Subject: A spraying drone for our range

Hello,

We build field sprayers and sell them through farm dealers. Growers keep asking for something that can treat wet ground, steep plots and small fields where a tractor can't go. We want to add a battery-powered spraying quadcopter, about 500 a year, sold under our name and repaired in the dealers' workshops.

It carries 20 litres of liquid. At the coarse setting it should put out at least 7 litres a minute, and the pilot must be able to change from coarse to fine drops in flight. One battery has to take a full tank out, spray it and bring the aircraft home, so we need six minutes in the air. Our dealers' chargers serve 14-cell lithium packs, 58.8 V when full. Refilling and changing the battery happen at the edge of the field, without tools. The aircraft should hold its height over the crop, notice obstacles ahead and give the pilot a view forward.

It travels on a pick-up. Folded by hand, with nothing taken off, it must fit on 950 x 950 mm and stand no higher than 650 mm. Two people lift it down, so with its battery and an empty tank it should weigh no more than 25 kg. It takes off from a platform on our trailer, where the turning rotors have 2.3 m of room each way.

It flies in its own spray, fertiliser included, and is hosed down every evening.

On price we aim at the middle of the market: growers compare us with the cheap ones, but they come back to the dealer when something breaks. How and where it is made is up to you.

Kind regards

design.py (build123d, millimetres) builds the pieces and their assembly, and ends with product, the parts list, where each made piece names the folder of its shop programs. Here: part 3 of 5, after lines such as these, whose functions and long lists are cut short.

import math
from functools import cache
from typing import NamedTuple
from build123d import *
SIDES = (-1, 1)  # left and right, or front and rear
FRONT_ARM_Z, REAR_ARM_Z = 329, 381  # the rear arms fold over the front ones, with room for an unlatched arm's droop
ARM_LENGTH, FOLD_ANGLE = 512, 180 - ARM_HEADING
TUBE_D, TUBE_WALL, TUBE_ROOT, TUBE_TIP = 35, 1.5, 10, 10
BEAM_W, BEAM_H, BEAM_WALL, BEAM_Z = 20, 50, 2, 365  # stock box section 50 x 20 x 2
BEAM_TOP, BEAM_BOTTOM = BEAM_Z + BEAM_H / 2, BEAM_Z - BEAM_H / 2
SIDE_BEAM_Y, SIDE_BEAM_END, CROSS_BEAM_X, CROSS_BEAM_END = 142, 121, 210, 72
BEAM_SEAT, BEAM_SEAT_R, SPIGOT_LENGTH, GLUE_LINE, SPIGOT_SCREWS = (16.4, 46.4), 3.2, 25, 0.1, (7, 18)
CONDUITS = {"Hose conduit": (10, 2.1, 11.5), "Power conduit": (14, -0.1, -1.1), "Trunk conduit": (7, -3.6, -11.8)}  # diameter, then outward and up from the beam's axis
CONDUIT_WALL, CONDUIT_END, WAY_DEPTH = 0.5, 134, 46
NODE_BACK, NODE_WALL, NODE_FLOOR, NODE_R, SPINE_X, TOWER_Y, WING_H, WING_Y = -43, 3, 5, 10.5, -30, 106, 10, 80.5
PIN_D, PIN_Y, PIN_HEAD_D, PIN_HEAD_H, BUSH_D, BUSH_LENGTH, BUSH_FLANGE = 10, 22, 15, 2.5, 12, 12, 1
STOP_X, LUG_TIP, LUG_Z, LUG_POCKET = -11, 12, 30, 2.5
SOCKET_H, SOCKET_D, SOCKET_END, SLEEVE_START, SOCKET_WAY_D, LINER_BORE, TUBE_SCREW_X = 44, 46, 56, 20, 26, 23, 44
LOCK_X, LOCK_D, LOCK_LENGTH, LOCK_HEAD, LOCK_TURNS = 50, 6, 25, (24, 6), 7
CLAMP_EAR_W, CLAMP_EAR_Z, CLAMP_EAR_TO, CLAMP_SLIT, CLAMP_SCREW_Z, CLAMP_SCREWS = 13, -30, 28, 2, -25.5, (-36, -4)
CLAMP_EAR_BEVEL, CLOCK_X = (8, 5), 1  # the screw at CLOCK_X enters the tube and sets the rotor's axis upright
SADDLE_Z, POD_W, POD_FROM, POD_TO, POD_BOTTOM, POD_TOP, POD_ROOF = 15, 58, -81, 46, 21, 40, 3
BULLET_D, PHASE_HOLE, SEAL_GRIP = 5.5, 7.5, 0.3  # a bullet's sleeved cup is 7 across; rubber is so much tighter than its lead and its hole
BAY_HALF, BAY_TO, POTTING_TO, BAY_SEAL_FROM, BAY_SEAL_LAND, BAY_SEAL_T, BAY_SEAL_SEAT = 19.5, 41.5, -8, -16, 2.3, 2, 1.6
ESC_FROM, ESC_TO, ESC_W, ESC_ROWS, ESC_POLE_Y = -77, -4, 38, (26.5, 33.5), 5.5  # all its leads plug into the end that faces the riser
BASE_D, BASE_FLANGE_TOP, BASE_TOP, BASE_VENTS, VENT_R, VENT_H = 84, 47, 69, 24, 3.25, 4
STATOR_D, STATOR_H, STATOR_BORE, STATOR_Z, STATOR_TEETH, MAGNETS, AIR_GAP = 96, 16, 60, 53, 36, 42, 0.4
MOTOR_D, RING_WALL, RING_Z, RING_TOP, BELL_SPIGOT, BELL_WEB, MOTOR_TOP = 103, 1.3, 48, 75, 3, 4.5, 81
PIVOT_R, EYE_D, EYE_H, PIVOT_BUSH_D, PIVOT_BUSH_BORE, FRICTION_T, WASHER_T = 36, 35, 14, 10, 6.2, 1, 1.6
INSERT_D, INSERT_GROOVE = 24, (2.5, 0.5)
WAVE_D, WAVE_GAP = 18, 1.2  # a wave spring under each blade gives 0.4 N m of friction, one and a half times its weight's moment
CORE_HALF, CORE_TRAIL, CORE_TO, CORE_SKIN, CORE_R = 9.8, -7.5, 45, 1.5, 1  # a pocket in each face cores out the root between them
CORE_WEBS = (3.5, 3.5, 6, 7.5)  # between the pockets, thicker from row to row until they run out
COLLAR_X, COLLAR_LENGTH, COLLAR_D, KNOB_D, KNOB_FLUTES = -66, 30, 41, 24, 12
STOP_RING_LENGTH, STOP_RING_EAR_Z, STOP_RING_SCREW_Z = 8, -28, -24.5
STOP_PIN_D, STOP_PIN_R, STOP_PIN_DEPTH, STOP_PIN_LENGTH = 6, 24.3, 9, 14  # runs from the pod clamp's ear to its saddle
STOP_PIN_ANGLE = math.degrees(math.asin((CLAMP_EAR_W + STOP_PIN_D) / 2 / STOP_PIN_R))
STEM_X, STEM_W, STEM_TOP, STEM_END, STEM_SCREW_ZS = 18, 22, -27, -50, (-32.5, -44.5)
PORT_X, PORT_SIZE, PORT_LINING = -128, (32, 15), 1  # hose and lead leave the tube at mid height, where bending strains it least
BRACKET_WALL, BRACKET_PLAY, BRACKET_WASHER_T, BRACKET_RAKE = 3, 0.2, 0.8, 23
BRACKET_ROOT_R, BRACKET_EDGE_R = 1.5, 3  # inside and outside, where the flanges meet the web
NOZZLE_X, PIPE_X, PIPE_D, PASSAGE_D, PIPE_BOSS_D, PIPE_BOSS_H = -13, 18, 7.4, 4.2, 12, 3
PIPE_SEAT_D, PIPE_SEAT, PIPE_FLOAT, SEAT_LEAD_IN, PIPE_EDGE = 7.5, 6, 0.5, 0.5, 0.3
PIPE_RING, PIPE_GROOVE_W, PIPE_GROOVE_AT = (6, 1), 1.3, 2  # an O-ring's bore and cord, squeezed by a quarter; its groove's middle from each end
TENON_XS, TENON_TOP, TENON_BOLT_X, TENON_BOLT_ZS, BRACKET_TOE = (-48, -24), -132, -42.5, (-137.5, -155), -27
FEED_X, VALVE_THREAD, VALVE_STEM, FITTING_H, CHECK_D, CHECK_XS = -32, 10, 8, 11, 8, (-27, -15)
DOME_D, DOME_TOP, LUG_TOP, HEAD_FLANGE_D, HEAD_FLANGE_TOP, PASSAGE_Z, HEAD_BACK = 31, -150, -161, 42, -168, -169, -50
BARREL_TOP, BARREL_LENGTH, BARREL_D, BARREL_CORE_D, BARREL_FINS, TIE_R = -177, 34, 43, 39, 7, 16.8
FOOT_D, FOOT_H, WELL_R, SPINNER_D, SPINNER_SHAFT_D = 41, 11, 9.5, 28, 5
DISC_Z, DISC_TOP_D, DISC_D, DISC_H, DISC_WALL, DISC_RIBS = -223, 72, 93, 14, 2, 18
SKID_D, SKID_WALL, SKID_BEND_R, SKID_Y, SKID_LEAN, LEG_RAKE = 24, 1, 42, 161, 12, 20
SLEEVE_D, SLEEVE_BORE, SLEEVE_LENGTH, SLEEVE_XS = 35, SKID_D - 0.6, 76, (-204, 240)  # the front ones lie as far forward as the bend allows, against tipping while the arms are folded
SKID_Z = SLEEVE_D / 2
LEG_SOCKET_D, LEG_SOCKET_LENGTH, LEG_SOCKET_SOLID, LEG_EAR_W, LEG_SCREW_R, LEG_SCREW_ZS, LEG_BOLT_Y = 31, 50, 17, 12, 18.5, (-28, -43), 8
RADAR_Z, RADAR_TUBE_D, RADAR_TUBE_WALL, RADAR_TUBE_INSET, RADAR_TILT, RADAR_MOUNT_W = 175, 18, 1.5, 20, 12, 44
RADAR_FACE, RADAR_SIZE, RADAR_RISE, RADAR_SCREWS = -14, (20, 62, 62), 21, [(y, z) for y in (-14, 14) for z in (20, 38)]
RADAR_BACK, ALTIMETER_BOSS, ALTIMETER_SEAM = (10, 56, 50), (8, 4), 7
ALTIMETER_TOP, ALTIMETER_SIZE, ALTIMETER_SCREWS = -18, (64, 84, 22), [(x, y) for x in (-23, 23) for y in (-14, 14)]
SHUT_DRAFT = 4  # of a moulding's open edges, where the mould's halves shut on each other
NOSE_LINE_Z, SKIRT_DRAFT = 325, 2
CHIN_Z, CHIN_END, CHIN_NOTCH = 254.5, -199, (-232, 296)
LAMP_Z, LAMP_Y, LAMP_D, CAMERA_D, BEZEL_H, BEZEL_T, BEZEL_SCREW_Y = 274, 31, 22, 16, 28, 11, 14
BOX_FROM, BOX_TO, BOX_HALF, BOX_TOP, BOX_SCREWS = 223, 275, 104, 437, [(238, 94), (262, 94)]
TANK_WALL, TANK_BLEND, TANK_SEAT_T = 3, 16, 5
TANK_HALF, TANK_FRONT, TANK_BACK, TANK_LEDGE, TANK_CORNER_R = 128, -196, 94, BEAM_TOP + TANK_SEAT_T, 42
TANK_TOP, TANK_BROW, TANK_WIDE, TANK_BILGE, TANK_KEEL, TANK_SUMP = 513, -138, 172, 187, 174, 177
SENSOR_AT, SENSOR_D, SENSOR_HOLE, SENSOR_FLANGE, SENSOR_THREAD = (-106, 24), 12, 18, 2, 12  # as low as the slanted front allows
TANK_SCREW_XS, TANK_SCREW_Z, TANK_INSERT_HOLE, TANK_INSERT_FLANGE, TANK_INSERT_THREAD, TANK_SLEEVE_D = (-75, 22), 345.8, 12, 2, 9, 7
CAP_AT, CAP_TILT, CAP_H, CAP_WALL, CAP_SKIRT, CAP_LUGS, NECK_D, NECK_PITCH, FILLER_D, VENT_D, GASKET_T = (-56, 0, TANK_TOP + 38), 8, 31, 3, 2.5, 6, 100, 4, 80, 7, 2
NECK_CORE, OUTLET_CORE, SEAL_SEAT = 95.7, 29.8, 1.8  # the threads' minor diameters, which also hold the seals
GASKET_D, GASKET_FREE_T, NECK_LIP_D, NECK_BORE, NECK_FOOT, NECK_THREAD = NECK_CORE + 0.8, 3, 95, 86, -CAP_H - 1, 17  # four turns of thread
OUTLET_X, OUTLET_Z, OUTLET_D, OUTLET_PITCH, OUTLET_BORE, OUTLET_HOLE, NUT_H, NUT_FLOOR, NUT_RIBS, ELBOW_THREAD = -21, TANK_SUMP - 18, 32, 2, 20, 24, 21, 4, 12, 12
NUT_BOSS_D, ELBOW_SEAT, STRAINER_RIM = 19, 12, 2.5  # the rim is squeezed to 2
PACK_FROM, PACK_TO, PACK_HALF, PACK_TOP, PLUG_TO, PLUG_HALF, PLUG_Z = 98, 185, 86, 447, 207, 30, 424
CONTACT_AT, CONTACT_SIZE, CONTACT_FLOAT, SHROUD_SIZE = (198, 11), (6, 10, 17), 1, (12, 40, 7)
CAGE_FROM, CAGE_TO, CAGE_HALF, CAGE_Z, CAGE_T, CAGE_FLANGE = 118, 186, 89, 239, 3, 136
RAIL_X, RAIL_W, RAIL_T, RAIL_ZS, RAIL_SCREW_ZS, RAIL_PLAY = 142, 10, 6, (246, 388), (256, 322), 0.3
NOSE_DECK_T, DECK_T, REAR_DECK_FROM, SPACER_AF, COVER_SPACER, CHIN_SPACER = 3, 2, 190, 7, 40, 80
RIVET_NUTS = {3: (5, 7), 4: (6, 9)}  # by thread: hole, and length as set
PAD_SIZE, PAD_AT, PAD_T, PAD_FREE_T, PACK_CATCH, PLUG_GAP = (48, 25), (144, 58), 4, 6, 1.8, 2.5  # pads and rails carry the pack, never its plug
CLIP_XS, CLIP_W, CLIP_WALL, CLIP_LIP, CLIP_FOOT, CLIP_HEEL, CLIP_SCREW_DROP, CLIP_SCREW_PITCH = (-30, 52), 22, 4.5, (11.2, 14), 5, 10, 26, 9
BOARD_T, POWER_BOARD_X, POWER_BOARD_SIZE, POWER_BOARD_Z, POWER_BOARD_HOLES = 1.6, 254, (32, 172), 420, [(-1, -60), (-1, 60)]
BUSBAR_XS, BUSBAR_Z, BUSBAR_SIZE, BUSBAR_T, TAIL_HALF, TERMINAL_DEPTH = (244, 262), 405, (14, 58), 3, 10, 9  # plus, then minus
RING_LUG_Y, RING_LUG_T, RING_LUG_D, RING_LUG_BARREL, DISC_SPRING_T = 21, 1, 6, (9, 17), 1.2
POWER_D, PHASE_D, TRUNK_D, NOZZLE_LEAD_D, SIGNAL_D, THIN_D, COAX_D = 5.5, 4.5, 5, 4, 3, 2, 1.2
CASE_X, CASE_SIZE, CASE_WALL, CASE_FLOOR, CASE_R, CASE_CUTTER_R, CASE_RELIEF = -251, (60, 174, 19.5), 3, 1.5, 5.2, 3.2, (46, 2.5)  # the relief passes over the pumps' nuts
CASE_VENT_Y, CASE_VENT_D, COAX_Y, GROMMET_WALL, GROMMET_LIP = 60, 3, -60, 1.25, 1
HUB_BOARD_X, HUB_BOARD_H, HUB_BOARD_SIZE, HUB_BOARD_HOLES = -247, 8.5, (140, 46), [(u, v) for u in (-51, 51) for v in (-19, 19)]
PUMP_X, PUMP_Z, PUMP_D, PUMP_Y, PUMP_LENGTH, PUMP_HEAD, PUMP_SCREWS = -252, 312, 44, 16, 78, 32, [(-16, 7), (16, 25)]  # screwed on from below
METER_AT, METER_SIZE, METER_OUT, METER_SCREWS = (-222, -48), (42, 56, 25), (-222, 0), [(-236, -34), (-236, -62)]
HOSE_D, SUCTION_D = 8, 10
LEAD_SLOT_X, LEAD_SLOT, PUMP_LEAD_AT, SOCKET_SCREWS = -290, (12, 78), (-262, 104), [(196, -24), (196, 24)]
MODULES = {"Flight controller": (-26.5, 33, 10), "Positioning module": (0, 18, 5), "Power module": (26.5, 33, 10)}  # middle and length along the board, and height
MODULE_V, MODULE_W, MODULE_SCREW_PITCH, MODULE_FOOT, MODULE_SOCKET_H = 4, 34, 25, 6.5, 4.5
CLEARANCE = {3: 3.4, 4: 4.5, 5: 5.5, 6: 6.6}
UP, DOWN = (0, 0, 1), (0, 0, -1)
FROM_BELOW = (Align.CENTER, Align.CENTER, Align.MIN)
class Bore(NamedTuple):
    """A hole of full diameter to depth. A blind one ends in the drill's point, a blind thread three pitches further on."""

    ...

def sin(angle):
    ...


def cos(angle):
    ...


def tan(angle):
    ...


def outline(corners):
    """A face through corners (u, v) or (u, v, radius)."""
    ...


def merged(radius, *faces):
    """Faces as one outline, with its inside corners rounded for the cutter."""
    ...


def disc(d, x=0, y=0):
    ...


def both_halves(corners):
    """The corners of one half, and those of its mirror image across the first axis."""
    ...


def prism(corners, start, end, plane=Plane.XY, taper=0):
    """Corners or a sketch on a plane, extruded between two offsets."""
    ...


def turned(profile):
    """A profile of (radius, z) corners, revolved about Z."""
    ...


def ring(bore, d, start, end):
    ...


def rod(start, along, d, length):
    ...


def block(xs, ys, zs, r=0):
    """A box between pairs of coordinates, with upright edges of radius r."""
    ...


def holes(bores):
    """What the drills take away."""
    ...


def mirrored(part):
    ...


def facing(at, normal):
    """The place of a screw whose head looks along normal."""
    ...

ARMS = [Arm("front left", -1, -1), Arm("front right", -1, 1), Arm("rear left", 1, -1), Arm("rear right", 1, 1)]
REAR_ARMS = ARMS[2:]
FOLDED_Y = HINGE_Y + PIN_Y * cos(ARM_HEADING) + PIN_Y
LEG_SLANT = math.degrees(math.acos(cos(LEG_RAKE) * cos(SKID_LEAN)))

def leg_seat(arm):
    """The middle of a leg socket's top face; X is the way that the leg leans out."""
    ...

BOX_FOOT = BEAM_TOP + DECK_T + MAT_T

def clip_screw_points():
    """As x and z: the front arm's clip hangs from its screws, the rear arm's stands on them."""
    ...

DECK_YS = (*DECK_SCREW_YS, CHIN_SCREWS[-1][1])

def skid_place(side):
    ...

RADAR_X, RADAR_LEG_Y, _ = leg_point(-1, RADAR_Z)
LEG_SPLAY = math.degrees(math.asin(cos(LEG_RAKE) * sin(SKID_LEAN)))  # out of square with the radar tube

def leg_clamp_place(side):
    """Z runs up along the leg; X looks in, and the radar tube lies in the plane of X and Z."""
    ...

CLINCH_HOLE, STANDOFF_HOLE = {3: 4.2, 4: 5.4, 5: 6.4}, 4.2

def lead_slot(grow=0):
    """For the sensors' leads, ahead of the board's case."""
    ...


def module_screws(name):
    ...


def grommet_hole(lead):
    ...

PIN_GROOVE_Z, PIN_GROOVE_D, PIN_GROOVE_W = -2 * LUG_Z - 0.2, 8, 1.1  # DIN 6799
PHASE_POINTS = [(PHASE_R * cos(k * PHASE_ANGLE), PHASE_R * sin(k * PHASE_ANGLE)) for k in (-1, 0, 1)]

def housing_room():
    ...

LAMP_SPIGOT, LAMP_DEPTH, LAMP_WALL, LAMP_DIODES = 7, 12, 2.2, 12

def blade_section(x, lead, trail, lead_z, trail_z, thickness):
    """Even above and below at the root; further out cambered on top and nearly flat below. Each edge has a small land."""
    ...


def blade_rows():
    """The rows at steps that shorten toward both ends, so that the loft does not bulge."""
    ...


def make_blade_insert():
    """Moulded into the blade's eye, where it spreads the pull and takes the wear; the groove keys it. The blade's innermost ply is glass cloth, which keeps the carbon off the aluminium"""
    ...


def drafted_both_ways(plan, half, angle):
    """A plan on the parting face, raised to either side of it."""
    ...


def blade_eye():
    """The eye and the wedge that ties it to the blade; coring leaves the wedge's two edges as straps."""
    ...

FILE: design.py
def blade_cores():
    """They lie outboard of the insert, between the two straps that carry the pull from the eye's ring into the blade."""
    with BuildSketch() as plan:
        add(outline([(0, -CORE_HALF), (0, CORE_HALF), (CORE_TO, CORE_HALF), (CORE_TO, CORE_TRAIL)]))
        Circle(INSERT_D / 2 + CORE_SKIN, mode=Mode.SUBTRACT)
        fillet(plan.vertices().group_by(Axis.X)[0], CORE_R)
    with BuildPart() as cores:
        add(drafted_both_ways(plan.sketch, EYE_H, -1))
        loft([blade_section(*row[:-1], web) for row, web in zip(blade_rows(), CORE_WEBS)], mode=Mode.SUBTRACT)
    return cores.part


@cache
def make_anticlockwise_blade():
    """About its pivot, in the middle of the eye. Blades are weighed and fitted in matched pairs.
    Carbon cloth in epoxy, pressed in a heated mould: in warm, moist nylon (E 5, G 1 GPa) its tip would twist 2 degrees at full torque and flutter would start at 4600 rpm."""
    half = EYE_H / 2
    with BuildPart() as blade:
        loft([blade_section(*row) for row in blade_rows()])
        add(blade_eye())
        add([blade_cores(), Pos(0, 0, -half) * make_blade_insert(), rod((0, 0, -half), UP, PIVOT_BUSH_D + 1, EYE_H)], mode=Mode.SUBTRACT)
    return blade.part


def make_clockwise_blade():
    return mirrored(make_anticlockwise_blade())


# ---- Nozzle, in the arm's frame
def stop_ring_blank():
    with BuildPart() as blank:
        with BuildSketch():
            add(merged(1, disc(COLLAR_D), outline([(side * CLAMP_EAR_W / 2, *rest) for side, *rest in ((-1, 0), (-1, STOP_RING_EAR_Z, 1), (1, STOP_RING_EAR_Z, 1), (1, 0))])))
            Circle(TUBE_D / 2 + 0.03, mode=Mode.SUBTRACT)
            Rectangle(CLAMP_SLIT, COLLAR_D, align=(Align.CENTER, Align.MAX), mode=Mode.SUBTRACT)
        extrude(amount=STOP_RING_LENGTH)
    return blank.part


def stop_ring_bores():
    at = (-CLAMP_EAR_W / 2, STOP_RING_SCREW_Z, STOP_RING_LENGTH / 2)
    return [Bore(at, (1, 0, 0), CLEARANCE[3], CLAMP_EAR_W / 2), Bore(at, (1, 0, 0), 3, CLAMP_EAR_W + 1, "tapped")]


def make_stop_ring():
    """A slit clamp that keeps the collar against the pod; Z runs along the tube, the ears hang toward -Y."""
    with BuildPart() as stop:
        add(stop_ring_blank())
        add(holes(stop_ring_bores()), mode=Mode.SUBTRACT)
    return stop.part


COLLAR_BOSS, STOP_PIN_AT = 23, (-STOP_PIN_R * sin(STOP_PIN_ANGLE), -STOP_PIN_R * cos(STOP_PIN_ANGLE))


def stop_pin_bores():
    """One in each face, so that one piece serves both arms."""
    return [Bore((side * COLLAR_LENGTH / 2, *STOP_PIN_AT), (-side, 0, 0), STOP_PIN_D, STOP_PIN_DEPTH, "flat") for side in SIDES]


def collar_bores():
    return [Bore((0, COLLAR_BOSS, 0), (0, -1, 0), 5, 8, "tapped"), *(Bore((0, STEM_W / 2, z), (0, -1, 0), 4, 10, "tapped", True) for z in STEM_SCREW_ZS)]


def make_nozzle_collar():
    """Turns on the tube when its thumb screw is eased, so that the nozzle swings clear of the front arm for folding"""
    r, half = COLLAR_D / 2, STEM_W / 2
    with BuildPart() as collar:
        with BuildSketch(Plane.YZ):
            add(merged(6.5, disc(COLLAR_D), outline([(0, r - 1), (12, 16), (COLLAR_BOSS, 6, 2), (COLLAR_BOSS, -6, 2), (half + 3, STEM_TOP, 2), (-half - 3, STEM_TOP, 2), (-r + 1, -6)])))
            Circle(TUBE_D / 2 + 0.05, mode=Mode.SUBTRACT)
        extrude(amount=COLLAR_LENGTH / 2, both=True)
        add(block((-STEM_X / 2, STEM_X / 2), (-half, half), (STEM_END, STEM_TOP), 1.5))
        add(holes(collar_bores() + stop_pin_bores()), mode=Mode.SUBTRACT)
    return collar.part


def bracket_line(wall):
    """The bracket's two flanges from the side, or a wall inside them, as x and z; they run past both open ends."""
    out, top, low = BRACKET_PLAY + BRACKET_WALL + 0.4 - wall, STEM_TOP + 9, LUG_TOP - 9
    near, far, heel = COLLAR_X - STEM_X / 2 - out, COLLAR_X + STEM_X / 2 + out, TENON_XS[0] - out
    return [(near, top), (near, -49), (near - 1, -51), (near - 1, -55 + 0.3 * wall), (-60.5 + 1.1 * wall, -92), (heel, -125), (heel, low),
            (9 - 1.1 * wall, low), (-29 - 1.15 * wall, -92), (far, -51 - 0.3 * wall), (far, top)]


BRACKET_DEPTH = STEM_W / 2 + BRACKET_WALL
BRACKET_SCREWS, BRACKET_BOLTS = [(COLLAR_X, z) for z in STEM_SCREW_ZS], [(TENON_BOLT_X, z) for z in TENON_BOLT_ZS]


def bracket_body(wall, radius):
    """Drafted from the open side, and rounded where the flanges meet the web."""
    open_side = Plane.XZ.offset(-STEM_W / 2)
    with BuildPart() as body:
        add(prism(bracket_line(wall), 0, STEM_W + BRACKET_WALL - wall, open_side))
        draft(body.faces().filter_by(Plane.XZ, reverse=True), open_side, 1)
        fillet(body.faces().sort_by(Axis.Y)[0].edges(), radius)
    return body.part


def bracket_room():
    return bracket_body(BRACKET_WALL, BRACKET_ROOT_R)


def bracket_span():
    """What lies between the two open ends, which lean in from the web; the lower one steps over the nozzle's dome."""
    top, low, (left, right) = STEM_TOP - BRACKET_PLAY, LUG_TOP + BRACKET_PLAY, (-110, 21)
    step = [(BRACKET_TOE, low), (BRACKET_TOE, DOME_TOP + 1), (right, DOME_TOP + 1 + (right - BRACKET_TOE) * tan(BRACKET_RAKE))]
    return prism([(left, top), (left, low), *step, (right, top)], BRACKET_DEPTH, -STEM_W / 2, Plane.XZ, taper=SHUT_DRAFT)


def make_left_bracket():
    """A channel over the collar's stem and the head's tenon, with two screws at each, close to its flanges. Its open side, toward +Y, takes hose and lead"""
    with BuildPart() as channel:
        add(bracket_body(0, BRACKET_EDGE_R))
        add(bracket_room(), mode=Mode.SUBTRACT)
        add(bracket_span(), mode=Mode.INTERSECT)
        add([rod((x, 0, z), (0, -1, 0), CLEARANCE[4], BRACKET_DEPTH) for x, z in BRACKET_SCREWS + BRACKET_BOLTS], mode=Mode.SUBTRACT)
    return channel.part


def make_right_bracket():
    return mirrored(make_left_bracket())


TIE_POINTS = [(NOZZLE_X, side * TIE_R) for side in SIDES]
NOZZLE_LEAD, NOZZLE_LEAD_HOLE = (NOZZLE_X - 4, 9.5), 7  # the lead's round, sealed plug reaches down this hole to the motor
TIE_WASHER_T, TIE_INSERT, TIE_SCALLOP_D, TIE_SCALLOP_OUT = 0.5, (4, 6), 11, 1.8


def pipe_seat(at, along):
    return Bore(at, along, PIPE_SEAT_D, PIPE_SEAT, "flat")


def lead_in(bore):
    """The chamfer at a seat's mouth that lets the O-ring in."""
    r = bore.d / 2
    return facing(bore.at, bore.along) * turned([(0, 0), (r + SEAT_LEAD_IN, 0), (r, SEAT_LEAD_IN), (0, SEAT_LEAD_IN)])


HEAD_SEAT = pipe_seat((PIPE_X, 0, BARREL_TOP - PIPE_BOSS_H), UP)


def nozzle_head_bores():
    port, inward = (HEAD_BACK, 0, PASSAGE_Z), (1, 0, 0)
    bores = [Bore(port, inward, VALVE_THREAD, VALVE_STEM + 2, "tapped", True), Bore(port, inward, CHECK_D, CHECK_XS[1] - HEAD_BACK, "reamed", True), Bore(port, inward, 6.8, PIPE_X - HEAD_BACK + 1, blind=True)]
    bores += [Bore((FEED_X, 0, TENON_TOP), DOWN, 6, TENON_TOP - PASSAGE_Z, "flat"), Bore((FEED_X, 0, TENON_TOP), DOWN, VALVE_THREAD, VALVE_STEM + 2, "tapped", True)]
    bores += [HEAD_SEAT, Bore(HEAD_SEAT.at, UP, 5, PASSAGE_Z - HEAD_SEAT.at[2], "flat")]
    bores += [Bore((x, STEM_W / 2, z), (0, -1, 0), CLEARANCE[4], STEM_W) for x, z in BRACKET_BOLTS]
    bores += [Bore((x, y, HEAD_FLANGE_TOP), DOWN, CLEARANCE[3], HEAD_FLANGE_TOP - BARREL_TOP) for x, y in TIE_POINTS]
    return bores + [Bore((*NOZZLE_LEAD, DOME_TOP), DOWN, NOZZLE_LEAD_HOLE, DOME_TOP - BARREL_TOP)]


def make_nozzle_head():
    """The liquid comes down the tenon, passes the bleed valve's port and only then the check valve, and goes over the motor to the pipe."""
    half, dome = STEM_W / 2, disc(DOME_D, NOZZLE_X)
    lug = outline(both_halves([(HEAD_BACK, BRACKET_DEPTH, 2), (NOZZLE_X - 4, BRACKET_DEPTH), (NOZZLE_X + 8, 7), (PIPE_X + 7, 7, 6.5)]))
    web = outline(both_halves([(FEED_X, half), (NOZZLE_X, half)]))
    with BuildPart() as head:
        for top, faces in ((HEAD_FLANGE_TOP, (lug, disc(HEAD_FLANGE_D, NOZZLE_X))), (LUG_TOP, (lug, dome)), (DOME_TOP, (web, dome))):
            add(prism(merged(5.5, *faces), BARREL_TOP, top))
        add(block(TENON_XS, (-half, half), (LUG_TOP, TENON_TOP), 1.5))
        add(rod(HEAD_SEAT.at, UP, PIPE_BOSS_D, PIPE_BOSS_H))
        add([rod((NOZZLE_X, side * (TIE_R + TIE_SCALLOP_OUT), HEAD_FLANGE_TOP), UP, TIE_SCALLOP_D, DOME_TOP - HEAD_FLANGE_TOP) for side in SIDES], mode=Mode.SUBTRACT)
        add([*holes(nozzle_head_bores()), lead_in(HEAD_SEAT)], mode=Mode.SUBTRACT)
    return head.part


FIN_GROOVE = 2.5


def barrel_grooves():
    """The lower edge of each groove between the cooling fins."""
    pitch = (BARREL_LENGTH + FIN_GROOVE) / BARREL_FINS
    return [k * pitch - FIN_GROOVE for k in range(1, BARREL_FINS)]


def barrel_bores():
    return [Bore((0, side * TIE_R, BARREL_LENGTH), DOWN, CLEARANCE[3], BARREL_LENGTH) for side in SIDES]


def make_nozzle_barrel():
    with BuildPart() as barrel:
        add(ring(SPINNER_D + 0.1, BARREL_D, 0, BARREL_LENGTH))
        add([ring(BARREL_CORE_D, BARREL_D, z, z + FIN_GROOVE) for z in barrel_grooves()], mode=Mode.SUBTRACT)
        add(holes(barrel_bores()), mode=Mode.SUBTRACT)
    return barrel.part


FOOT_TOP, SEAL_D, SEAL_H = BARREL_TOP - BARREL_LENGTH, 11, 4
FOOT_SEAT = pipe_seat((PIPE_X - NOZZLE_X, 0, PIPE_BOSS_H), DOWN)


def nozzle_foot_bores():
    pipe, level = PIPE_X - NOZZLE_X, -FOOT_H + 4.5
    return [
        Bore((0, 0, 0), DOWN, SPINNER_SHAFT_D + 1, FOOT_H),
        Bore((0, 0, 0), DOWN, SEAL_D, SEAL_H, "flat"),
        FOOT_SEAT,
        Bore(FOOT_SEAT.at, DOWN, 5, PIPE_BOSS_H - level, "flat"),
        Bore((pipe + 10, 0, level), (-1, 0, 0), PASSAGE_D, pipe + 10 - WELL_R + 1, blind=True),
        Bore((pipe + 10, 0, level), (-1, 0, 0), 5, 6, "tapped"),
        Bore((WELL_R, 0, -FOOT_H), UP, PASSAGE_D, FOOT_H + level, "flat"),
        *(Bore((0, side * TIE_R, 0), DOWN, TIE_INSERT[0], FOOT_H) for side in SIDES),
    ]


def make_nozzle_foot():
    """Z = 0 is its top. Holds the shaft seal, and pours the liquid into the disc's eye."""
    pipe = PIPE_X - NOZZLE_X
    with BuildPart() as foot:
        with BuildSketch():
            add(merged(6.5, disc(FOOT_D), disc(9, -FOOT_D / 2), outline(both_halves([(12, 14.5), (24, 6.5), (pipe + 10, 6.5, 2)]))))
        extrude(amount=-FOOT_H)
        add(rod(FOOT_SEAT.at, DOWN, PIPE_BOSS_D, PIPE_BOSS_H))
        add([*holes(nozzle_foot_bores()), lead_in(FOOT_SEAT)], mode=Mode.SUBTRACT)
    return foot.part


PIPE_FROM = FOOT_TOP + PIPE_BOSS_H - PIPE_SEAT
PIPE_LENGTH = HEAD_SEAT.at[2] + PIPE_SEAT - PIPE_FLOAT - PIPE_FROM
PIPE_GROOVES = (PIPE_GROOVE_AT, PIPE_LENGTH - PIPE_GROOVE_AT)


def make_nozzle_pipe():
    """Floats in an O-ring at each end, so that the nozzle comes apart when its two tie screws are out."""
    with BuildPart() as pipe:
        add(ring(PASSAGE_D, PIPE_D, 0, PIPE_LENGTH))
        chamfer([edge for edge in pipe.edges().filter_by(GeomType.CIRCLE) if edge.radius > PASSAGE_D / 2 + 0.1], PIPE_EDGE)
        add([ring(PIPE_RING[0], PIPE_D, z - PIPE_GROOVE_W / 2, z + PIPE_GROOVE_W / 2) for z in PIPE_GROOVES], mode=Mode.SUBTRACT)
    return pipe.part


DISC_WELL, DISC_HUB_H, DISC_EYE_R, DISC_SLINGER_R, DISC_SPOKES, SHAFT_FLAT = 4, 11, 14, 13.3, 6, 2


def make_spray_disc():
    """Z = 0 is its top. The liquid falls through the eye onto a slinger, is thrown out along the ribs and leaves the rim as droplets."""
    t, top, rim, eye, under = DISC_WALL, DISC_TOP_D / 2, DISC_D / 2, DISC_EYE_R, -DISC_WELL - DISC_WALL
    with BuildPart() as wheel:
        add(turned([(0, 0), (4.8, 0), (5, -DISC_WELL), (DISC_SLINGER_R, -DISC_WELL), (DISC_SLINGER_R - 0.1, under), (5, under), (4.8, -DISC_HUB_H), (0, -DISC_HUB_H)]))
        add(turned([(eye, -t), (eye + 0.3, 0), (top, 0, 3), (rim, -DISC_H + 1), (rim, -DISC_H), (rim - 2, -DISC_H), (top - 1, -t, 1)]))
        with PolarLocations(0, DISC_RIBS):
            add(prism([(eye + 5, -t + 0.5), (eye + 5.3, -t - 2.8), (top + 2, -t - 2.8), (top - 0.5, -t + 0.5)], -0.6, 0.6, Plane.XZ))
        with PolarLocations(0, DISC_SPOKES):
            add(prism([(4, -t), (4, under), (eye + 6, under), (eye + 8, -t)], -1, 1, Plane.XZ))
        with BuildSketch():
            Circle(SPINNER_SHAFT_D / 2 + 0.02)
            with Locations((SHAFT_FLAT + 2.02, 0)):
                Rectangle(4, 6, mode=Mode.SUBTRACT)
        extrude(amount=-DISC_HUB_H, mode=Mode.SUBTRACT)
    return wheel.part


# ---- Standard parts
def hexagon(across, start, end, bore=0):
    with BuildPart() as part:
        with BuildSketch(Plane.XY.offset(start)):
            RegularPolygon(across / 2, 6, major_radius=False)
            if bore:
                Circle(bore / 2, mode=Mode.SUBTRACT)
        extrude(amount=end - start)
    return part.part


def joined(*solids, less=()):
    with BuildPart() as part:
        add(list(solids))
        if less:
            add(list(less), mode=Mode.SUBTRACT)
    return part.part


def make_button_screw(d, length):
    """ISO 7380"""
    r, h, key = {3: (2.85, 1.65, 2), 4: (3.8, 2.2, 2.5), 5: (4.75, 2.75, 3), 6: (5.25, 3.3, 4)}[d]
    return joined(turned([(0, -length), (d / 2, -length), (d / 2, 0), (r, 0), (r, 0.2 * h), (0.8 * r, 0.65 * h), (0.47 * r, h), (0, h)]), less=[hexagon(key, 0.3 * h, h)])


def make_cap_screw(d, length):
    """ISO 4762"""
    r, key = {3: (2.75, 2.5), 4: (3.5, 3), 5: (4.25, 4)}[d]
    return joined(turned([(0, -length), (d / 2, -length), (d / 2, 0), (r, 0), (r, d), (0, d)]), less=[hexagon(key, d / 2, d)])


def make_set_screw(d, length):
    """ISO 4026"""
    return joined(turned([(0, -length), (d / 2 - 0.6, -length), (d / 2, 0.6 - length), (d / 2, 0), (0, 0)]), less=[hexagon(d / 2, -d / 2.5, 0)])


def make_lock_nut():
    """ISO 10511, M4"""
    return joined(hexagon(7, 0, 3.2, 4), ring(4, 6.6, 3.2, 5))


def make_o_ring(bore, cord):
    return Solid.make_torus((bore + cord) / 2, cord / 2)


def make_e_clip():
    return joined(ring(PIN_GROOVE_D, 16, 0, 1), less=[block((-9, 0), (-PIN_GROOVE_D / 2, PIN_GROOVE_D / 2), (0, 1))])


def make_spring_pin(d, length):
    """ISO 8752, hardened; it is 0.4 larger before it is driven in, which shuts its slot."""
    return ring(0.6 * d, d, 0, length)


def make_rivet_nut(d):
    """Its head is flush at z = 0; the fold behind the wall is left out"""
    hole, length = RIVET_NUTS[d]
    return ring(d, hole, -length, 0)


def make_wave_spring():
    return ring(10.5, WAVE_D, 0, WAVE_GAP)


def make_liner(hole, length):
    """Thin nylon tube, glued into a drilled way."""
    return ring(hole - 2 * CONDUIT_WALL, hole - 0.05, -length, 0)


def make_phase_bush():
    """Stretched over a phase lead's bullet, then pushed home from the bay: it seals the lead through the housing's roof and the motor's base."""
    bore, r, roof = (PHASE_D - SEAL_GRIP) / 2, (PHASE_HOLE + SEAL_GRIP) / 2, POD_TOP - POD_ROOF
    return turned([(bore, roof - 1), (r + 1, roof - 1), (r + 1, roof), (r, roof), (r, BASE_FLANGE_TOP - 1), (r - 0.5, BASE_FLANGE_TOP), (bore, BASE_FLANGE_TOP)])


def make_clinch_nut(d):
    outside, height = {3: (6.3, 1.5), 4: (7.9, 2), 5: (8.7, 2)}[d]
    return joined(ring(d, outside, 0, height), ring(d, CLINCH_HOLE[d], -0.9, 0))


def make_stud_spacer(d, length, stud):
    """Hexagon spacer, tapped on top; its stud points down from z = 0."""
    return joined(hexagon({3: 5.5, 4: SPACER_AF, 5: 10}[d], 0, length), rod((0, 0, 0), DOWN, d, stud), less=[rod((0, 0, length), DOWN, d, 9)])


def make_hinge_bush():
    return joined(ring(PIN_D + 0.02, BUSH_D + 0.05, BUSH_FLANGE - BUSH_LENGTH, 0), ring(PIN_D + 0.02, 18, 0, BUSH_FLANGE))


def make_grommet():
    with BuildPart() as grommet:
        add(prism(lead_slot(), 0, NOSE_DECK_T))
        add([prism(lead_slot(GROMMET_LIP), z, z + GROMMET_LIP) for z in (-GROMMET_LIP, NOSE_DECK_T)])
        add(prism(lead_slot(-GROMMET_WALL), -GROMMET_LIP, NOSE_DECK_T + GROMMET_LIP), mode=Mode.SUBTRACT)
    return grommet.part


def make_lead_grommet(lead):
    """Tight on its lead and in its hole; Z = 0 is the outside of a wall of 3."""
    bore, r, lip = (lead - SEAL_GRIP) / 2, grommet_hole(lead) / 2 + SEAL_GRIP, grommet_hole(lead) / 2 + GROMMET_LIP
    inside = -CASE_WALL - GROMMET_LIP
    return turned([(bore, inside), (r, inside), (lip, -CASE_WALL - 0.3), (lip, -CASE_WALL), (r, -CASE_WALL), (r, 0), (lip, 0), (lip, GROMMET_LIP), (bore, GROMMET_LIP)])


def make_fold_liner():
    """Lines the way through the socket, where the sleeved leads slide as the arm folds."""
    bore, r = LINER_BORE / 2, SOCKET_WAY_D / 2 - 0.03
    return turned([(bore, 0.3, 1), (r, 0.3), (r, TUBE_ROOT - STOP_X), (bore, TUBE_ROOT - STOP_X, 1)])


def make_lock_screw():
    """Z = 0 is under its fluted head."""
    (d, height), r = LOCK_HEAD, LOCK_D / 2
    with BuildPart() as screw:
        with BuildSketch():
            Circle(d / 2)
            with PolarLocations(d / 2 + 1, KNOB_FLUTES):
                Circle(2, mode=Mode.SUBTRACT)
        extrude(amount=height)
        add(turned([(0, -LOCK_LENGTH), (r - 0.8, -LOCK_LENGTH), (r, 0.8 - LOCK_LENGTH), (r, 0), (0, 0)]))
    return screw.part


def make_dowel(d, length):
    """ISO 8734, hardened and ground."""
    r = d / 2
    return turned([(0, 0), (r - 0.3, 0), (r, 1), (r, length - 1), (r - 0.3, length), (0, length)])


def make_collar_knob():
    """Pressed on the head of an M5 cap screw."""
    with BuildPart() as knob:
        with BuildSketch(Plane.XY.offset(0.3)):
            Circle(KNOB_D / 2)
            with PolarLocations(KNOB_D / 2 + 1, KNOB_FLUTES):
                Circle(2, mode=Mode.SUBTRACT)
            Circle(4.25, mode=Mode.SUBTRACT)
        extrude(amount=4.7)
    return knob.part


def make_ring_lug():
    """Z = 0 is its back; the barrel points along Y."""
    (start, end), r = RING_LUG_BARREL, RING_LUG_D / 2
    tongue = [rod((0, 0, 0), UP, 9.5, RING_LUG_T), block((-r + 0.5, r - 0.5), (0, start + 1), (0, RING_LUG_T))]
    return joined(*tongue, rod((0, start, r), (0, 1, 0), RING_LUG_D - 0.1, end - start), less=[rod((0, 0, 0), UP, 5.3, RING_LUG_T)])


TANK_GAP = SIDE_BEAM_Y + BEAM_W / 2 - TANK_HALF - TANK_INSERT_FLANGE  # from an insert's face to the outside of the beam


def make_tank_sleeve():
    """Crosses both walls of the beam under the conduits, so that the screw cannot crush it; Z = 0 is under its flange."""
    r, bore = TANK_SLEEVE_D / 2, 5.3 / 2
    return turned([(bore, -TANK_GAP), (r - 0.3, -TANK_GAP), (r, 0.8 - TANK_GAP), (r, 0), (r + 2, 0), (r + 2, 1), (bore, 1)])


# ---- Bought units
TUBE_LENGTH = ARM_LENGTH - TUBE_ROOT + TUBE_TIP


def port_cut(side, grow=0):
    """The slot for hose and lead, in the arm's frame."""
    with BuildPart() as cut:
        with BuildSketch(Plane((PORT_X, 0, 0), x_dir=(1, 0, 0), z_dir=(0, side, 0))):
            SlotOverall(*(size + 2 * grow for size in PORT_SIZE))
        extrude(amount=TUBE_D)
    return cut.part


def make_arm_tube(port_side=0):
    """In the arm's frame; the screws at both ends clock it. A rear tube has a port on the side that the nozzle swings to."""
    cuts = [rod((TUBE_SCREW_X - ARM_LENGTH, 0, -TUBE_D), UP, 5.1, 2 * TUBE_D), rod((CLOCK_X, 0, 0), UP, 4.1, TUBE_D), *([port_cut(port_side)] if port_side else [])]
    start = (TUBE_TIP - TUBE_LENGTH, 0, 0)
    return joined(rod(start, (1, 0, 0), TUBE_D, TUBE_LENGTH), less=[rod(start, (1, 0, 0), TUBE_D - 2 * TUBE_WALL, TUBE_LENGTH), *cuts])


def make_port_grommet():
    """Lines the port on the tube's +Y side."""
    shell = lambda bore, d: Rot(0, 90, 0) * ring(bore, d, PORT_X - TUBE_D, PORT_X + TUBE_D)
    lining = port_cut(1) & shell(TUBE_D - 2 * TUBE_WALL - 1, TUBE_D + 2)
    return joined(lining, port_cut(1, 1.5) & shell(TUBE_D, TUBE_D + 2), less=[port_cut(1, -PORT_LINING)])


COIL_OVERHANG = 4


def make_stator():
    r = STATOR_D / 2
    with BuildPart() as stator:
        with BuildSketch(Plane.XY.offset(STATOR_Z)):
            Circle(r)
            with PolarLocations(r - 6, STATOR_TEETH, start_angle=180 / STATOR_TEETH):
                Rectangle(14, 1.4, mode=Mode.SUBTRACT)
            Circle(STATOR_BORE / 2, mode=Mode.SUBTRACT)
        extrude(amount=STATOR_H)
        for z in (STATOR_Z - COIL_OVERHANG, STATOR_Z + STATOR_H):
            add(turned([(r - 14, z, 1.5), (r - 3, z, 1.5), (r - 3, z + COIL_OVERHANG + 0.0, 1.5), (r - 14, z + COIL_OVERHANG, 1.5)]))
    return stator.part


def make_magnet_ring():
    inner, face = MOTOR_D / 2 - RING_WALL, STATOR_D / 2 + AIR_GAP
    with BuildPart() as rotor:
        add(ring(2 * inner, MOTOR_D, RING_Z, RING_TOP))
        add(ring(MOTOR_D - 0.8, MOTOR_D, RING_Z + 3.5, RING_Z + 4.3), mode=Mode.SUBTRACT)
        with BuildSketch(Plane.XY.offset(STATOR_Z)):
            with PolarLocations(face + 1, MAGNETS):
                Rectangle(2, 6)
        extrude(amount=STATOR_H)
    return rotor.part


ESC_ZS = (POD_BOTTOM + BAY_SEAL_SEAT, POD_TOP - POD_ROOF)


def make_speed_controller():
    """Its end has sockets for the three phases, the signal lead and the lamp, and above them for the supply."""
    low, high = ESC_ROWS
    sockets = [(y, low, BULLET_D) for _, y in PHASE_POINTS] + [(side * ESC_POLE_Y, z, d) for side in SIDES for z, d in ((low, SIGNAL_D), (high, BULLET_D))]
    case = block((ESC_FROM, ESC_TO), (-ESC_W / 2, ESC_W / 2), ESC_ZS, 3)
    return joined(case, less=[rod((ESC_TO, y, z), (-1, 0, 0), d, 1) for y, z, d in sockets])


def make_potting():
    """Fills the housing round the speed controller, and so closes the bay's inner end"""
    return joined(prism(housing_room(), *ESC_ZS), less=[make_speed_controller(), block((POTTING_TO, POD_TO), (-POD_W, POD_W), ESC_ZS)])


def make_arm_lamp():
    """Sits in the lamp cap's spigot: a ring of diodes round a domed lens."""
    inner = TUBE_D / 2 - LAMP_WALL
    with BuildPart() as lamp:
        add(turned([(0, 0), (inner - 0.2, 0), (inner - 0.28, 2), (0, 2)]))
        add(turned([(0, 2), (9, 2), (9, 5, 2.5), (0, 5)]))
        with Locations((0, 0, 2)):
            with PolarLocations(12, LAMP_DIODES):
                Box(3.5, 3.5, 1.5, align=FROM_BELOW)
    return lamp.part


SPINNER_SHAFT_END = DISC_Z - DISC_HUB_H + 0.1 - FOOT_TOP


def make_spinner_case():
    return joined(ring(SPINNER_SHAFT_D + 0.1, SPINNER_D, 0, BARREL_LENGTH - 0.5), less=[rod((0, 0, 4), UP, 14, 25)])


def make_spinner_rotor():
    shoulder = DISC_Z - FOOT_TOP
    shaft = rod((0, 0, SPINNER_SHAFT_END), UP, SPINNER_SHAFT_D, BARREL_LENGTH - 1.5 - SPINNER_SHAFT_END)
    return joined(shaft, rod((0, 0, 4.1), UP, 13, 24.8), less=[block((SHAFT_FLAT, 4), (-3, 3), (SPINNER_SHAFT_END, shoulder)), rod((0, 0, SPINNER_SHAFT_END), UP, 3, 8)])


def make_hose_fitting():
    return joined(rod((0, 0, 0), DOWN, VALVE_THREAD, VALVE_STEM), hexagon(13, 0, 4), rod((0, 0, 0), UP, 12, FITTING_H), less=[rod((0, 0, FITTING_H), DOWN, 6, FITTING_H + VALVE_STEM)])


def make_check_valve():
    """Pushed in through the bleed valve's port, against the step that the flow holds it on. It keeps the tank from siphoning out; its inside is left open"""
    return ring(5, CHECK_D + 0.1, CHECK_XS[0] - CHECK_XS[1], 0)


def make_bleed_valve():
    """Lies ahead of the check valve, and lets the air out of pump and hose when they are primed; Z looks out, Y up."""
    return joined(rod((0, 0, 0), DOWN, VALVE_THREAD, VALVE_STEM), hexagon(13, 0, 3), rod((0, -6, 9), (0, 1, 0), 12, 30), rod((0, 0, 3), UP, 9, 3))


PUMP_OUTLET = (-CROSS_BEAM_X - PUMP_X, 0, 26)
PUMP_HALF = BEAM_BOTTOM - NOSE_DECK_T - PUMP_Z


def make_pump_case():
    head = block((-PUMP_D / 2, PUMP_D / 2), (-PUMP_HALF, PUMP_HALF), (0, PUMP_HEAD), 2)
    motor = turned([(0, PUMP_HEAD), (PUMP_D / 2 - 1, PUMP_HEAD), (PUMP_D / 2 - 1, PUMP_LENGTH, 5), (0, PUMP_LENGTH)])
    reach, _, top = PUMP_OUTLET
    ports = [rod((0, 0, 0), DOWN, 14, 9), rod((0, 0, 12), (1, 0, 0), HOSE_D + 4, reach + 6), rod((reach, 0, top), DOWN, HOSE_D + 2, top - 12)]
    fixings = [rod((u, -PUMP_HALF, w), (0, 1, 0), CLEARANCE[4], 2 * PUMP_HALF) for u, w in PUMP_SCREWS]
    return joined(head, motor, *ports, less=[*fixings, rod((0, 0, PUMP_HEAD + 4), UP, 26, 34), rod((0, 0, 8), UP, 8.1, PUMP_LENGTH)])


def make_pump_rotor():
    return joined(rod((0, 0, 8.1), UP, 8, PUMP_LENGTH - 8.5), rod((0, 0, PUMP_HEAD + 4.5), UP, 25, 33))


MANIFOLD_INLET = (METER_OUT[0] - PUMP_X, 0, -16)


def make_manifold():
    body = rod((0, -PUMP_Y, 0), (0, 1, 0), 22, 2 * PUMP_Y)
    reach, _, drop = MANIFOLD_INLET
    branch = [rod((0, 0, 0), (1, 0, 0), SUCTION_D + 4, reach + 7), rod(MANIFOLD_INLET, UP, SUCTION_D + 2, -drop)]
    return joined(body, *branch, less=[rod((0, -PUMP_Y, 0), (0, 1, 0), 14, 2 * PUMP_Y), rod((0, 0, 0), (1, 0, 0), 8, reach + 4), rod(MANIFOLD_INLET, UP, 7, -drop)])


METER_INLET = (METER_AT[0] + METER_SIZE[0] / 2 + 6, METER_AT[1] - 10, CHIN_Z - 19.5)


def make_flow_meter():
    """In the aircraft's lines, under the chin."""
    (x, y), (length, width, height) = METER_AT, METER_SIZE
    case = block((x - length / 2, x + length / 2), (y - width / 2, y + width / 2), (CHIN_Z - height, CHIN_Z), 6)
    ports = [rod(METER_INLET, (-1, 0, 0), SUCTION_D, 8), rod((x, y - 12, CHIN_Z - height), DOWN, 14, 3)]
    ports += [rod((METER_OUT[0], y, CHIN_Z - 8), (0, 1, 0), SUCTION_D + 4, METER_OUT[1] - y + 6), rod((*METER_OUT, CHIN_Z - 8), UP, SUCTION_D, 17)]
    return joined(case, *ports, less=[rod((*at, CHIN_Z), DOWN, 3, 8) for at in METER_SCREWS])


def make_level_sensor():
    r, tip = SENSOR_D / 2, -SENSOR_THREAD - 4
    return turned([(0, tip), (r - 2, tip), (r, -SENSOR_THREAD), (r, 0), (9, 0), (9, 3), (4, 5), (0, 5)])


def make_sensor_boss():
    return joined(ring(SENSOR_D, SENSOR_HOLE + 6, 0, SENSOR_FLANGE), ring(SENSOR_D, SENSOR_HOLE - 0.2, SENSOR_FLANGE - SENSOR_THREAD, 0))


def make_tank_insert():
    """Closed at its inner end, so that the screw stays dry."""
    r, top = TANK_INSERT_HOLE / 2, TANK_INSERT_FLANGE
    end = top - TANK_INSERT_THREAD
    return turned([(0, end), (2.5, end), (2.5, top), (r + 5, top), (r + 5, 0), (r - 0.1, 0), (r - 0.1, end - 3), (0, end - 3)])

NUT_Z = OUTLET_Z - 2  # on the strainer's rubber rim
ELBOW_Z, ELBOW_REACH, ELBOW_HEADING = OUTLET_Z - 30, 14, 205


def make_filler_neck():
    """In the cap's frame."""
    pilot, top, start = FILLER_D / 2 - 0.1, -CAP_WALL - GASKET_T, NECK_FOOT + NECK_THREAD
    outside = [(NECK_D / 2, NECK_FOOT), (NECK_D / 2, start), (NECK_LIP_D / 2, start), (NECK_LIP_D / 2, top)]
    return turned([(pilot - 2, NECK_FOOT - TANK_WALL), (pilot, NECK_FOOT - TANK_WALL), (pilot, NECK_FOOT), *outside, (NECK_BORE / 2, top), (NECK_BORE / 2, NECK_FOOT + 3), (pilot - 2, NECK_FOOT + 3)])


def make_outlet_boss():
    return joined(ring(OUTLET_BORE, OUTLET_D, OUTLET_Z, TANK_SUMP), ring(OUTLET_BORE, OUTLET_D + 5, TANK_SUMP - 2, TANK_SUMP), ring(OUTLET_BORE, OUTLET_HOLE - 0.2, TANK_SUMP, TANK_SUMP + TANK_WALL))


def make_strainer():
    return joined(ring(OUTLET_BORE - 4, OUTLET_CORE - 0.2, 0, STRAINER_RIM), turned([(OUTLET_BORE / 2 - 2, 0), (OUTLET_BORE / 2 - 1, 0), (OUTLET_BORE / 2 - 2, 42), (0, 44), (0, 43), (OUTLET_BORE / 2 - 3, 41)]))


def make_outlet_elbow():
    """Swivel elbow; Z = 0 under the nut, the hose leaves along X."""
    drop = ELBOW_Z - NUT_Z + ELBOW_SEAT
    body = [rod((0, 0, 0), UP, ELBOW_THREAD, ELBOW_SEAT), hexagon(15, -4, 0), rod((0, 0, 0), DOWN, 13, -drop + 5), rod((-7, 0, drop), (1, 0, 0), 15, ELBOW_REACH + 7)]
    return joined(*body, less=[rod((0, 0, ELBOW_SEAT), DOWN, 8, ELBOW_SEAT - drop), rod((0, 0, drop), (1, 0, 0), 8, ELBOW_REACH)])


def make_cap_vent():
    r = VENT_D / 2
    return turned([(0, -8), (r - 1, -8), (r + 0.7, -CAP_WALL), (r, -CAP_WALL), (r, 0), (6, 0), (6, 5, 1.5), (0, 5)])


def make_obstacle_radar():
    """A flat radome on a smaller housing; X = 0 is its back, on the mount."""
    with BuildPart() as radar:
        for (depth, width, height), start in ((RADAR_BACK, 0), (RADAR_SIZE, RADAR_BACK[0])):
            with BuildSketch(Plane.YZ.offset(-start)):
                with Locations((0, RADAR_RISE)):
                    RectangleRounded(width, height, 4)
            extrude(amount=start - depth)
        fillet(radar.faces().sort_by(Axis.X)[0].edges(), 2)
        add([rod((0, y, z), (-1, 0, 0), 3, 7) for y, z in RADAR_SCREWS], mode=Mode.SUBTRACT)
    return radar.part


def make_altimeter():
    """The radome underneath meets the case in a seam; its screws sit in bosses at the corners."""
    (length, width, height), (boss_d, boss_h) = ALTIMETER_SIZE, ALTIMETER_BOSS
    slab = lambda inset, zs: block((inset - length / 2, length / 2 - inset), (inset - width / 2, width / 2 - inset), zs, boss_d / 2 - inset)
    case = [slab(0, (-height, ALTIMETER_SEAM - height)), slab(0.5, (-height, 0)), slab(0, (ALTIMETER_SEAM + 0.6 - height, 0))]
    bosses = [rod((u * (length - boss_d) / 2, v * (width - boss_d) / 2, 0), UP, boss_d, boss_h) for u in SIDES for v in SIDES]
    sockets = [rod((-length / 2, y, (ALTIMETER_SEAM - height) / 2), (1, 0, 0), 9, 3) for y in (-18, 30)]
    return joined(*case, *bosses, less=[*sockets, *(rod((x, y, 0), DOWN, 3, 7) for x, y in ALTIMETER_SCREWS)])


def make_lens_unit(d):
    """A lamp or the camera, as it sits in the bezel."""
    r, top = d / 2, BEZEL_T - 2
    return turned([(0, 0), (r, 0), (r, top + 1), (r - 2, top + 1), (r - 2.5, top), (r / 2, top + 1.2), (0, top + 1.6)])


def make_radio_unit():
    return joined(block((-19, 19), (-7.5, 7.5), (0, 7), 2), less=[block((x - 3, x + 3), (-4, 4), (5, 7)) for x in (-11, 0, 11)])


def make_module(name):
    """Plugs into a socket on the hub board, and is screwed to it from below; the pins inside the socket are left out"""
    (u, length, height), v, feet = MODULES[name], MODULE_V, module_screws(name)
    case = block((u - length / 2, u + length / 2), (v - MODULE_W / 2, v + MODULE_W / 2), (MODULE_FOOT, MODULE_FOOT + height), 3)
    plug = block((u - length / 2 + 7, u + length / 2 - 7), (v - 2, v + 2), (MODULE_SOCKET_H + 0.1, MODULE_FOOT))
    return joined(case, plug, *(rod((*at, 0), UP, 6, MODULE_FOOT) for at in feet), less=[rod((*at, 0), UP, 3, 9) for at in feet])


def make_satellite_antenna():
    return turned([(0, 0), (14, 0), (14, 6), (11, 10, 2), (0, 10)])


def about_contacts(size, grow, zs, ys=(0,)):
    """Blocks of a plan's size, grown all round, about the line of the pack's contacts."""
    x, (u, v) = CONTACT_AT[0], (side / 2 + grow for side in size[:2])
    return [block((x - u, x + u), (y - v, y + v), zs) for y in ys]


CONTACT_YS, SHROUD_TOP = (-CONTACT_AT[1], CONTACT_AT[1]), PLUG_Z - PLUG_GAP + SHROUD_SIZE[2]


def make_battery():
    """In the aircraft's lines: a cased pack with a sunk handle, a plug under its overhang, and a guide groove and a catch each side."""
    floor, catch = CAGE_Z + CAGE_T + PAD_T, BEAM_TOP
    with BuildPart() as pack:
        add(block((PACK_FROM, PACK_TO), (-PACK_HALF, PACK_HALF), (floor, PACK_TOP), 6))
        chamfer(pack.edges().group_by(Axis.Z)[-1] + pack.edges().group_by(Axis.Z)[0], 3)
        add(block((PACK_TO - 5, PLUG_TO), (-PLUG_HALF, PLUG_HALF), (PLUG_Z, PACK_TOP - 5), 2))
        add([block((x - 12, x + 12), (-50, 50), (PACK_TOP - 24, PACK_TOP), 4) for x in (121, 162)], mode=Mode.SUBTRACT)
        add(block((121, 162), (-50, 50), (PACK_TOP - 24, PACK_TOP - 9)), mode=Mode.SUBTRACT)
        # The plug's skirt covers the socket's shroud, and sheds water past it.
        roof = SHROUD_TOP + PLUG_GAP
        add(about_contacts(SHROUD_SIZE, CONTACT_FLOAT, (PLUG_Z, roof)), mode=Mode.SUBTRACT)
        add(about_contacts(CONTACT_SIZE, 0, (roof - CONTACT_SIZE[2], roof), CONTACT_YS))
        # Each groove flares at the foot, to find its rail.
        half, inner = RAIL_W / 2 + RAIL_PLAY, CAGE_HALF - RAIL_T - RAIL_PLAY
        groove = block((RAIL_X - half, RAIL_X + half), (inner, CAGE_HALF + 10), (floor, RAIL_ZS[1] + 4))
        mouth = prism([(RAIL_X + u * (half + 4), y) for u, y in ((-1, inner - 4), (1, inner - 4), (1, CAGE_HALF + 10), (-1, CAGE_HALF + 10))], floor, floor + 4 / tan(20), taper=20)
        add([groove, mouth, mirrored(groove), mirrored(mouth)], mode=Mode.SUBTRACT)
        # Each catch springs under the rear deck's edge; a finger presses its top into the recess.
        back, root = REAR_DECK_FROM - 0.3, 330
        leaf = [(PACK_TO - 1, root - 12), (back, root - 6), (back, catch - 8), (REAR_DECK_FROM + PACK_CATCH, catch), (back, catch), (back, PACK_TOP), (back - 3, PACK_TOP), (back - 3, root), (PACK_TO - 1, root)]
        for side in SIDES:
            add(block((PACK_TO - 5, PACK_TO), (side * 44 - 9, side * 44 + 9), (root, PACK_TOP)), mode=Mode.SUBTRACT)
            add(prism(leaf, side * 44 - 8, side * 44 + 8, Plane.XZ))
        add(rod((180, 0, PACK_TOP - 1), UP, 7, 1.5))
    return pack.part


def make_battery_socket():
    """In the aircraft's lines, on the rear deck. Its contacts float in their slots; its insulated tail takes the current into the power box."""
    foot, between = BEAM_TOP + DECK_T, sum(BUSBAR_XS) / 2
    body = [block((REAR_DECK_FROM + 1, PLUG_TO), (-PLUG_HALF, PLUG_HALF), (foot, PLUG_Z - PLUG_GAP), 2), *about_contacts(SHROUD_SIZE, 0, (foot, SHROUD_TOP))]
    tail = [block((PLUG_TO - 2, BUSBAR_XS[1] + 8), (-TAIL_HALF, TAIL_HALF), (BOX_FOOT, BUSBAR_Z)), block((between - 1.5, between + 1.5), (-TAIL_HALF, TAIL_HALF), (BUSBAR_Z, BUSBAR_Z + 7))]
    cuts = about_contacts(CONTACT_SIZE, CONTACT_FLOAT, (SHROUD_TOP - CONTACT_SIZE[2], SHROUD_TOP), CONTACT_YS)
    cuts += [rod((x, 0, BUSBAR_Z), DOWN, 5, TERMINAL_DEPTH) for x in BUSBAR_XS] + [rod((*at, foot), UP, 3, 8) for at in SOCKET_SCREWS]
    return joined(*body, *tail, less=cuts)


# ---- Where each copy lies. Screws and nuts in metal are set with thread locker, the nozzles' plugs and valves with thread sealant.
HERE, FLIP = Location(), Rot(180, 0, 0)
ALONG_X = Rot(0, 90, 0)
CASE = Pos(CASE_X, 0, BEAM_BOTTOM)
HUB_BOARD = Pos(HUB_BOARD_X, 0, BEAM_BOTTOM + HUB_BOARD_H) * Rot(0, 0, -90)
GROMMETS = {"Coax grommet": COAX_D, "Sensor grommet": THIN_D, "Signal grommet": SIGNAL_D, "Trunk grommet": TRUNK_D}
POWER_BOARD = Pos(POWER_BOARD_X, 0, POWER_BOARD_Z)
RADAR = Pos(RADAR_X, 0, RADAR_Z)
DECK_Z, REAR_DECK_TOP = BEAM_BOTTOM - NOSE_DECK_T, BEAM_TOP + DECK_T


def on_arms(frame, *places, arms=ARMS):
    return [getattr(arm, frame) * place for arm in arms for place in places or [HERE]]


def on_nozzles(*places):
    return on_arms("pod", *places, arms=REAR_ARMS)


def on_pivots(*places):
    return [pivot * place for arm in ARMS for pivot in arm.pivots for place in places]


def on_brackets(*fixings):
    """Each is places on the web, as x and z, and a distance from the middle: toward the web, or if negative toward the open side."""
    return [arm.pod * facing((x, arm.hand * y, z), (0, arm.hand * math.copysign(1, y), 0)) for arm in REAR_ARMS for spots, y in fixings for x, z in spots]


def leg_socket_place(arm):
    return leg_seat(arm) * Rot(0, -LEG_SLANT, 0)


def collar_place(arm):
    """The lock screw looks toward the side that the arm folds to."""
    return arm.pod * Pos(COLLAR_X, 0, 0) * Rot(0, 0, 90 * (1 - arm.hand))


def clip_place(side, x, end):
    """The foot of the front arm's clip points up, that of the rear arm's down."""
    z = REAR_ARM_Z if end > 0 else FRONT_ARM_Z
    return Plane((x, side * FOLDED_Y, z), x_dir=(0, side, 0), z_dir=(-side * end, 0, 0)).location


def beam_screw_places(spots):
    """Those on top come first; the ones in the rear beam also hold the rear deck."""
    return [Pos(x, y, REAR_DECK_TOP if x == CROSS_BEAM_X else BEAM_TOP) for x, y in spots] + [Pos(x, y, BEAM_BOTTOM) * FLIP for x, y in spots]


def leg_bolt_places(end):
    rise = WING_H if end > 0 else NODE_FLOOR
    return [leg_seat(arm) * Pos(0, side * LEG_BOLT_Y, rise) for arm in ARMS if arm.end == end for side in SIDES]


def on_lugs(*places):
    """At each end of each busbar's top face; Y looks outward."""
    return [Pos(x, side * RING_LUG_Y, BUSBAR_Z + BUSBAR_T) * Rot(0, 0, 90 * (1 - side)) * place for x in BUSBAR_XS for side in SIDES for place in places]


def on_terminals(z):
    return [Pos(x, 0, z) for x in BUSBAR_XS]


SQUARE = Rot(0, -LEG_SPLAY, 0)
STOP_RING = Plane.YZ.offset(COLLAR_X - COLLAR_LENGTH / 2 - STOP_RING_LENGTH - 0.1).location
BOX_FRONT = Plane((BOX_FROM, 0, BOX_FOOT), x_dir=(0, 1, 0), z_dir=(cos(SKIRT_DRAFT), 0, -sin(SKIRT_DRAFT))).location
PLACES = {
    "Side beam": [Pos(0, side * SIDE_BEAM_Y, BEAM_Z) for side in SIDES],
    "Cross beam": [Pos(end * CROSS_BEAM_X, 0, BEAM_Z) * Rot(0, 0, 90) for end in SIDES],
    **{f"{arm.name.capitalize()} node": [arm.node] for arm in ARMS},
    "Beam screw": beam_screw_places([(end * CROSS_BEAM_X, side * (CROSS_BEAM_END - inset)) for end in SIDES for side in SIDES for inset in SPIGOT_SCREWS]),
    "Side beam screw": beam_screw_places([(end * (SIDE_BEAM_END - inset), side * SIDE_BEAM_Y) for side in SIDES for end in SIDES for inset in SPIGOT_SCREWS]),
    **{name: [facing((CONDUIT_END, side * (SIDE_BEAM_Y + out), BEAM_Z + up), (1, 0, 0)) for side in SIDES] for name, (_, out, up) in CONDUITS.items()},
    "Hose bush": [facing((-CROSS_BEAM_X, side * (CROSS_BEAM_END - 1), PUMP_Z), (0, -side, 0)) for side in SIDES],
    "Rivet nut": [Pos(-CROSS_BEAM_X, y, BEAM_BOTTOM) * FLIP for y in DECK_YS],
    "Clip nut": [facing((x, side * (SIDE_BEAM_Y + BEAM_W / 2), z), (0, side, 0)) for side in SIDES for x, z in clip_screw_points()],
    "Arm clip": [clip_place(side, x, end) for side in SIDES for x, end in zip(CLIP_XS, SIDES)],
    "Clip screw": [facing((x, side * (SIDE_BEAM_Y + BEAM_W / 2 + CLIP_FOOT), z), (0, side, 0)) for side in SIDES for x, z in clip_screw_points()],
    "Skid": [skid_place(side) for side in SIDES],
    "Foot sleeve": [Pos(x, side * SKID_Y, SKID_Z) * ALONG_X for side in SIDES for x in SLEEVE_XS],
    "Leg socket": [leg_socket_place(arm) for arm in ARMS],
    "Leg screw": [leg_socket_place(arm) * facing((-LEG_SCREW_R, -LEG_EAR_W / 2, z), (0, -1, 0)) for arm in ARMS for z in LEG_SCREW_ZS],
    "Front leg bolt": leg_bolt_places(-1),
    "Rear leg bolt": leg_bolt_places(1),
    "Leg clamp": [leg_clamp_place(side) for side in SIDES],
    "Leg clamp set screw": [leg_clamp_place(side) * SQUARE * facing((SKID_D / 2 / cos(LEG_SPLAY) + 0.5 + 6, 0, 0), (1, 0, 0)) for side in SIDES],
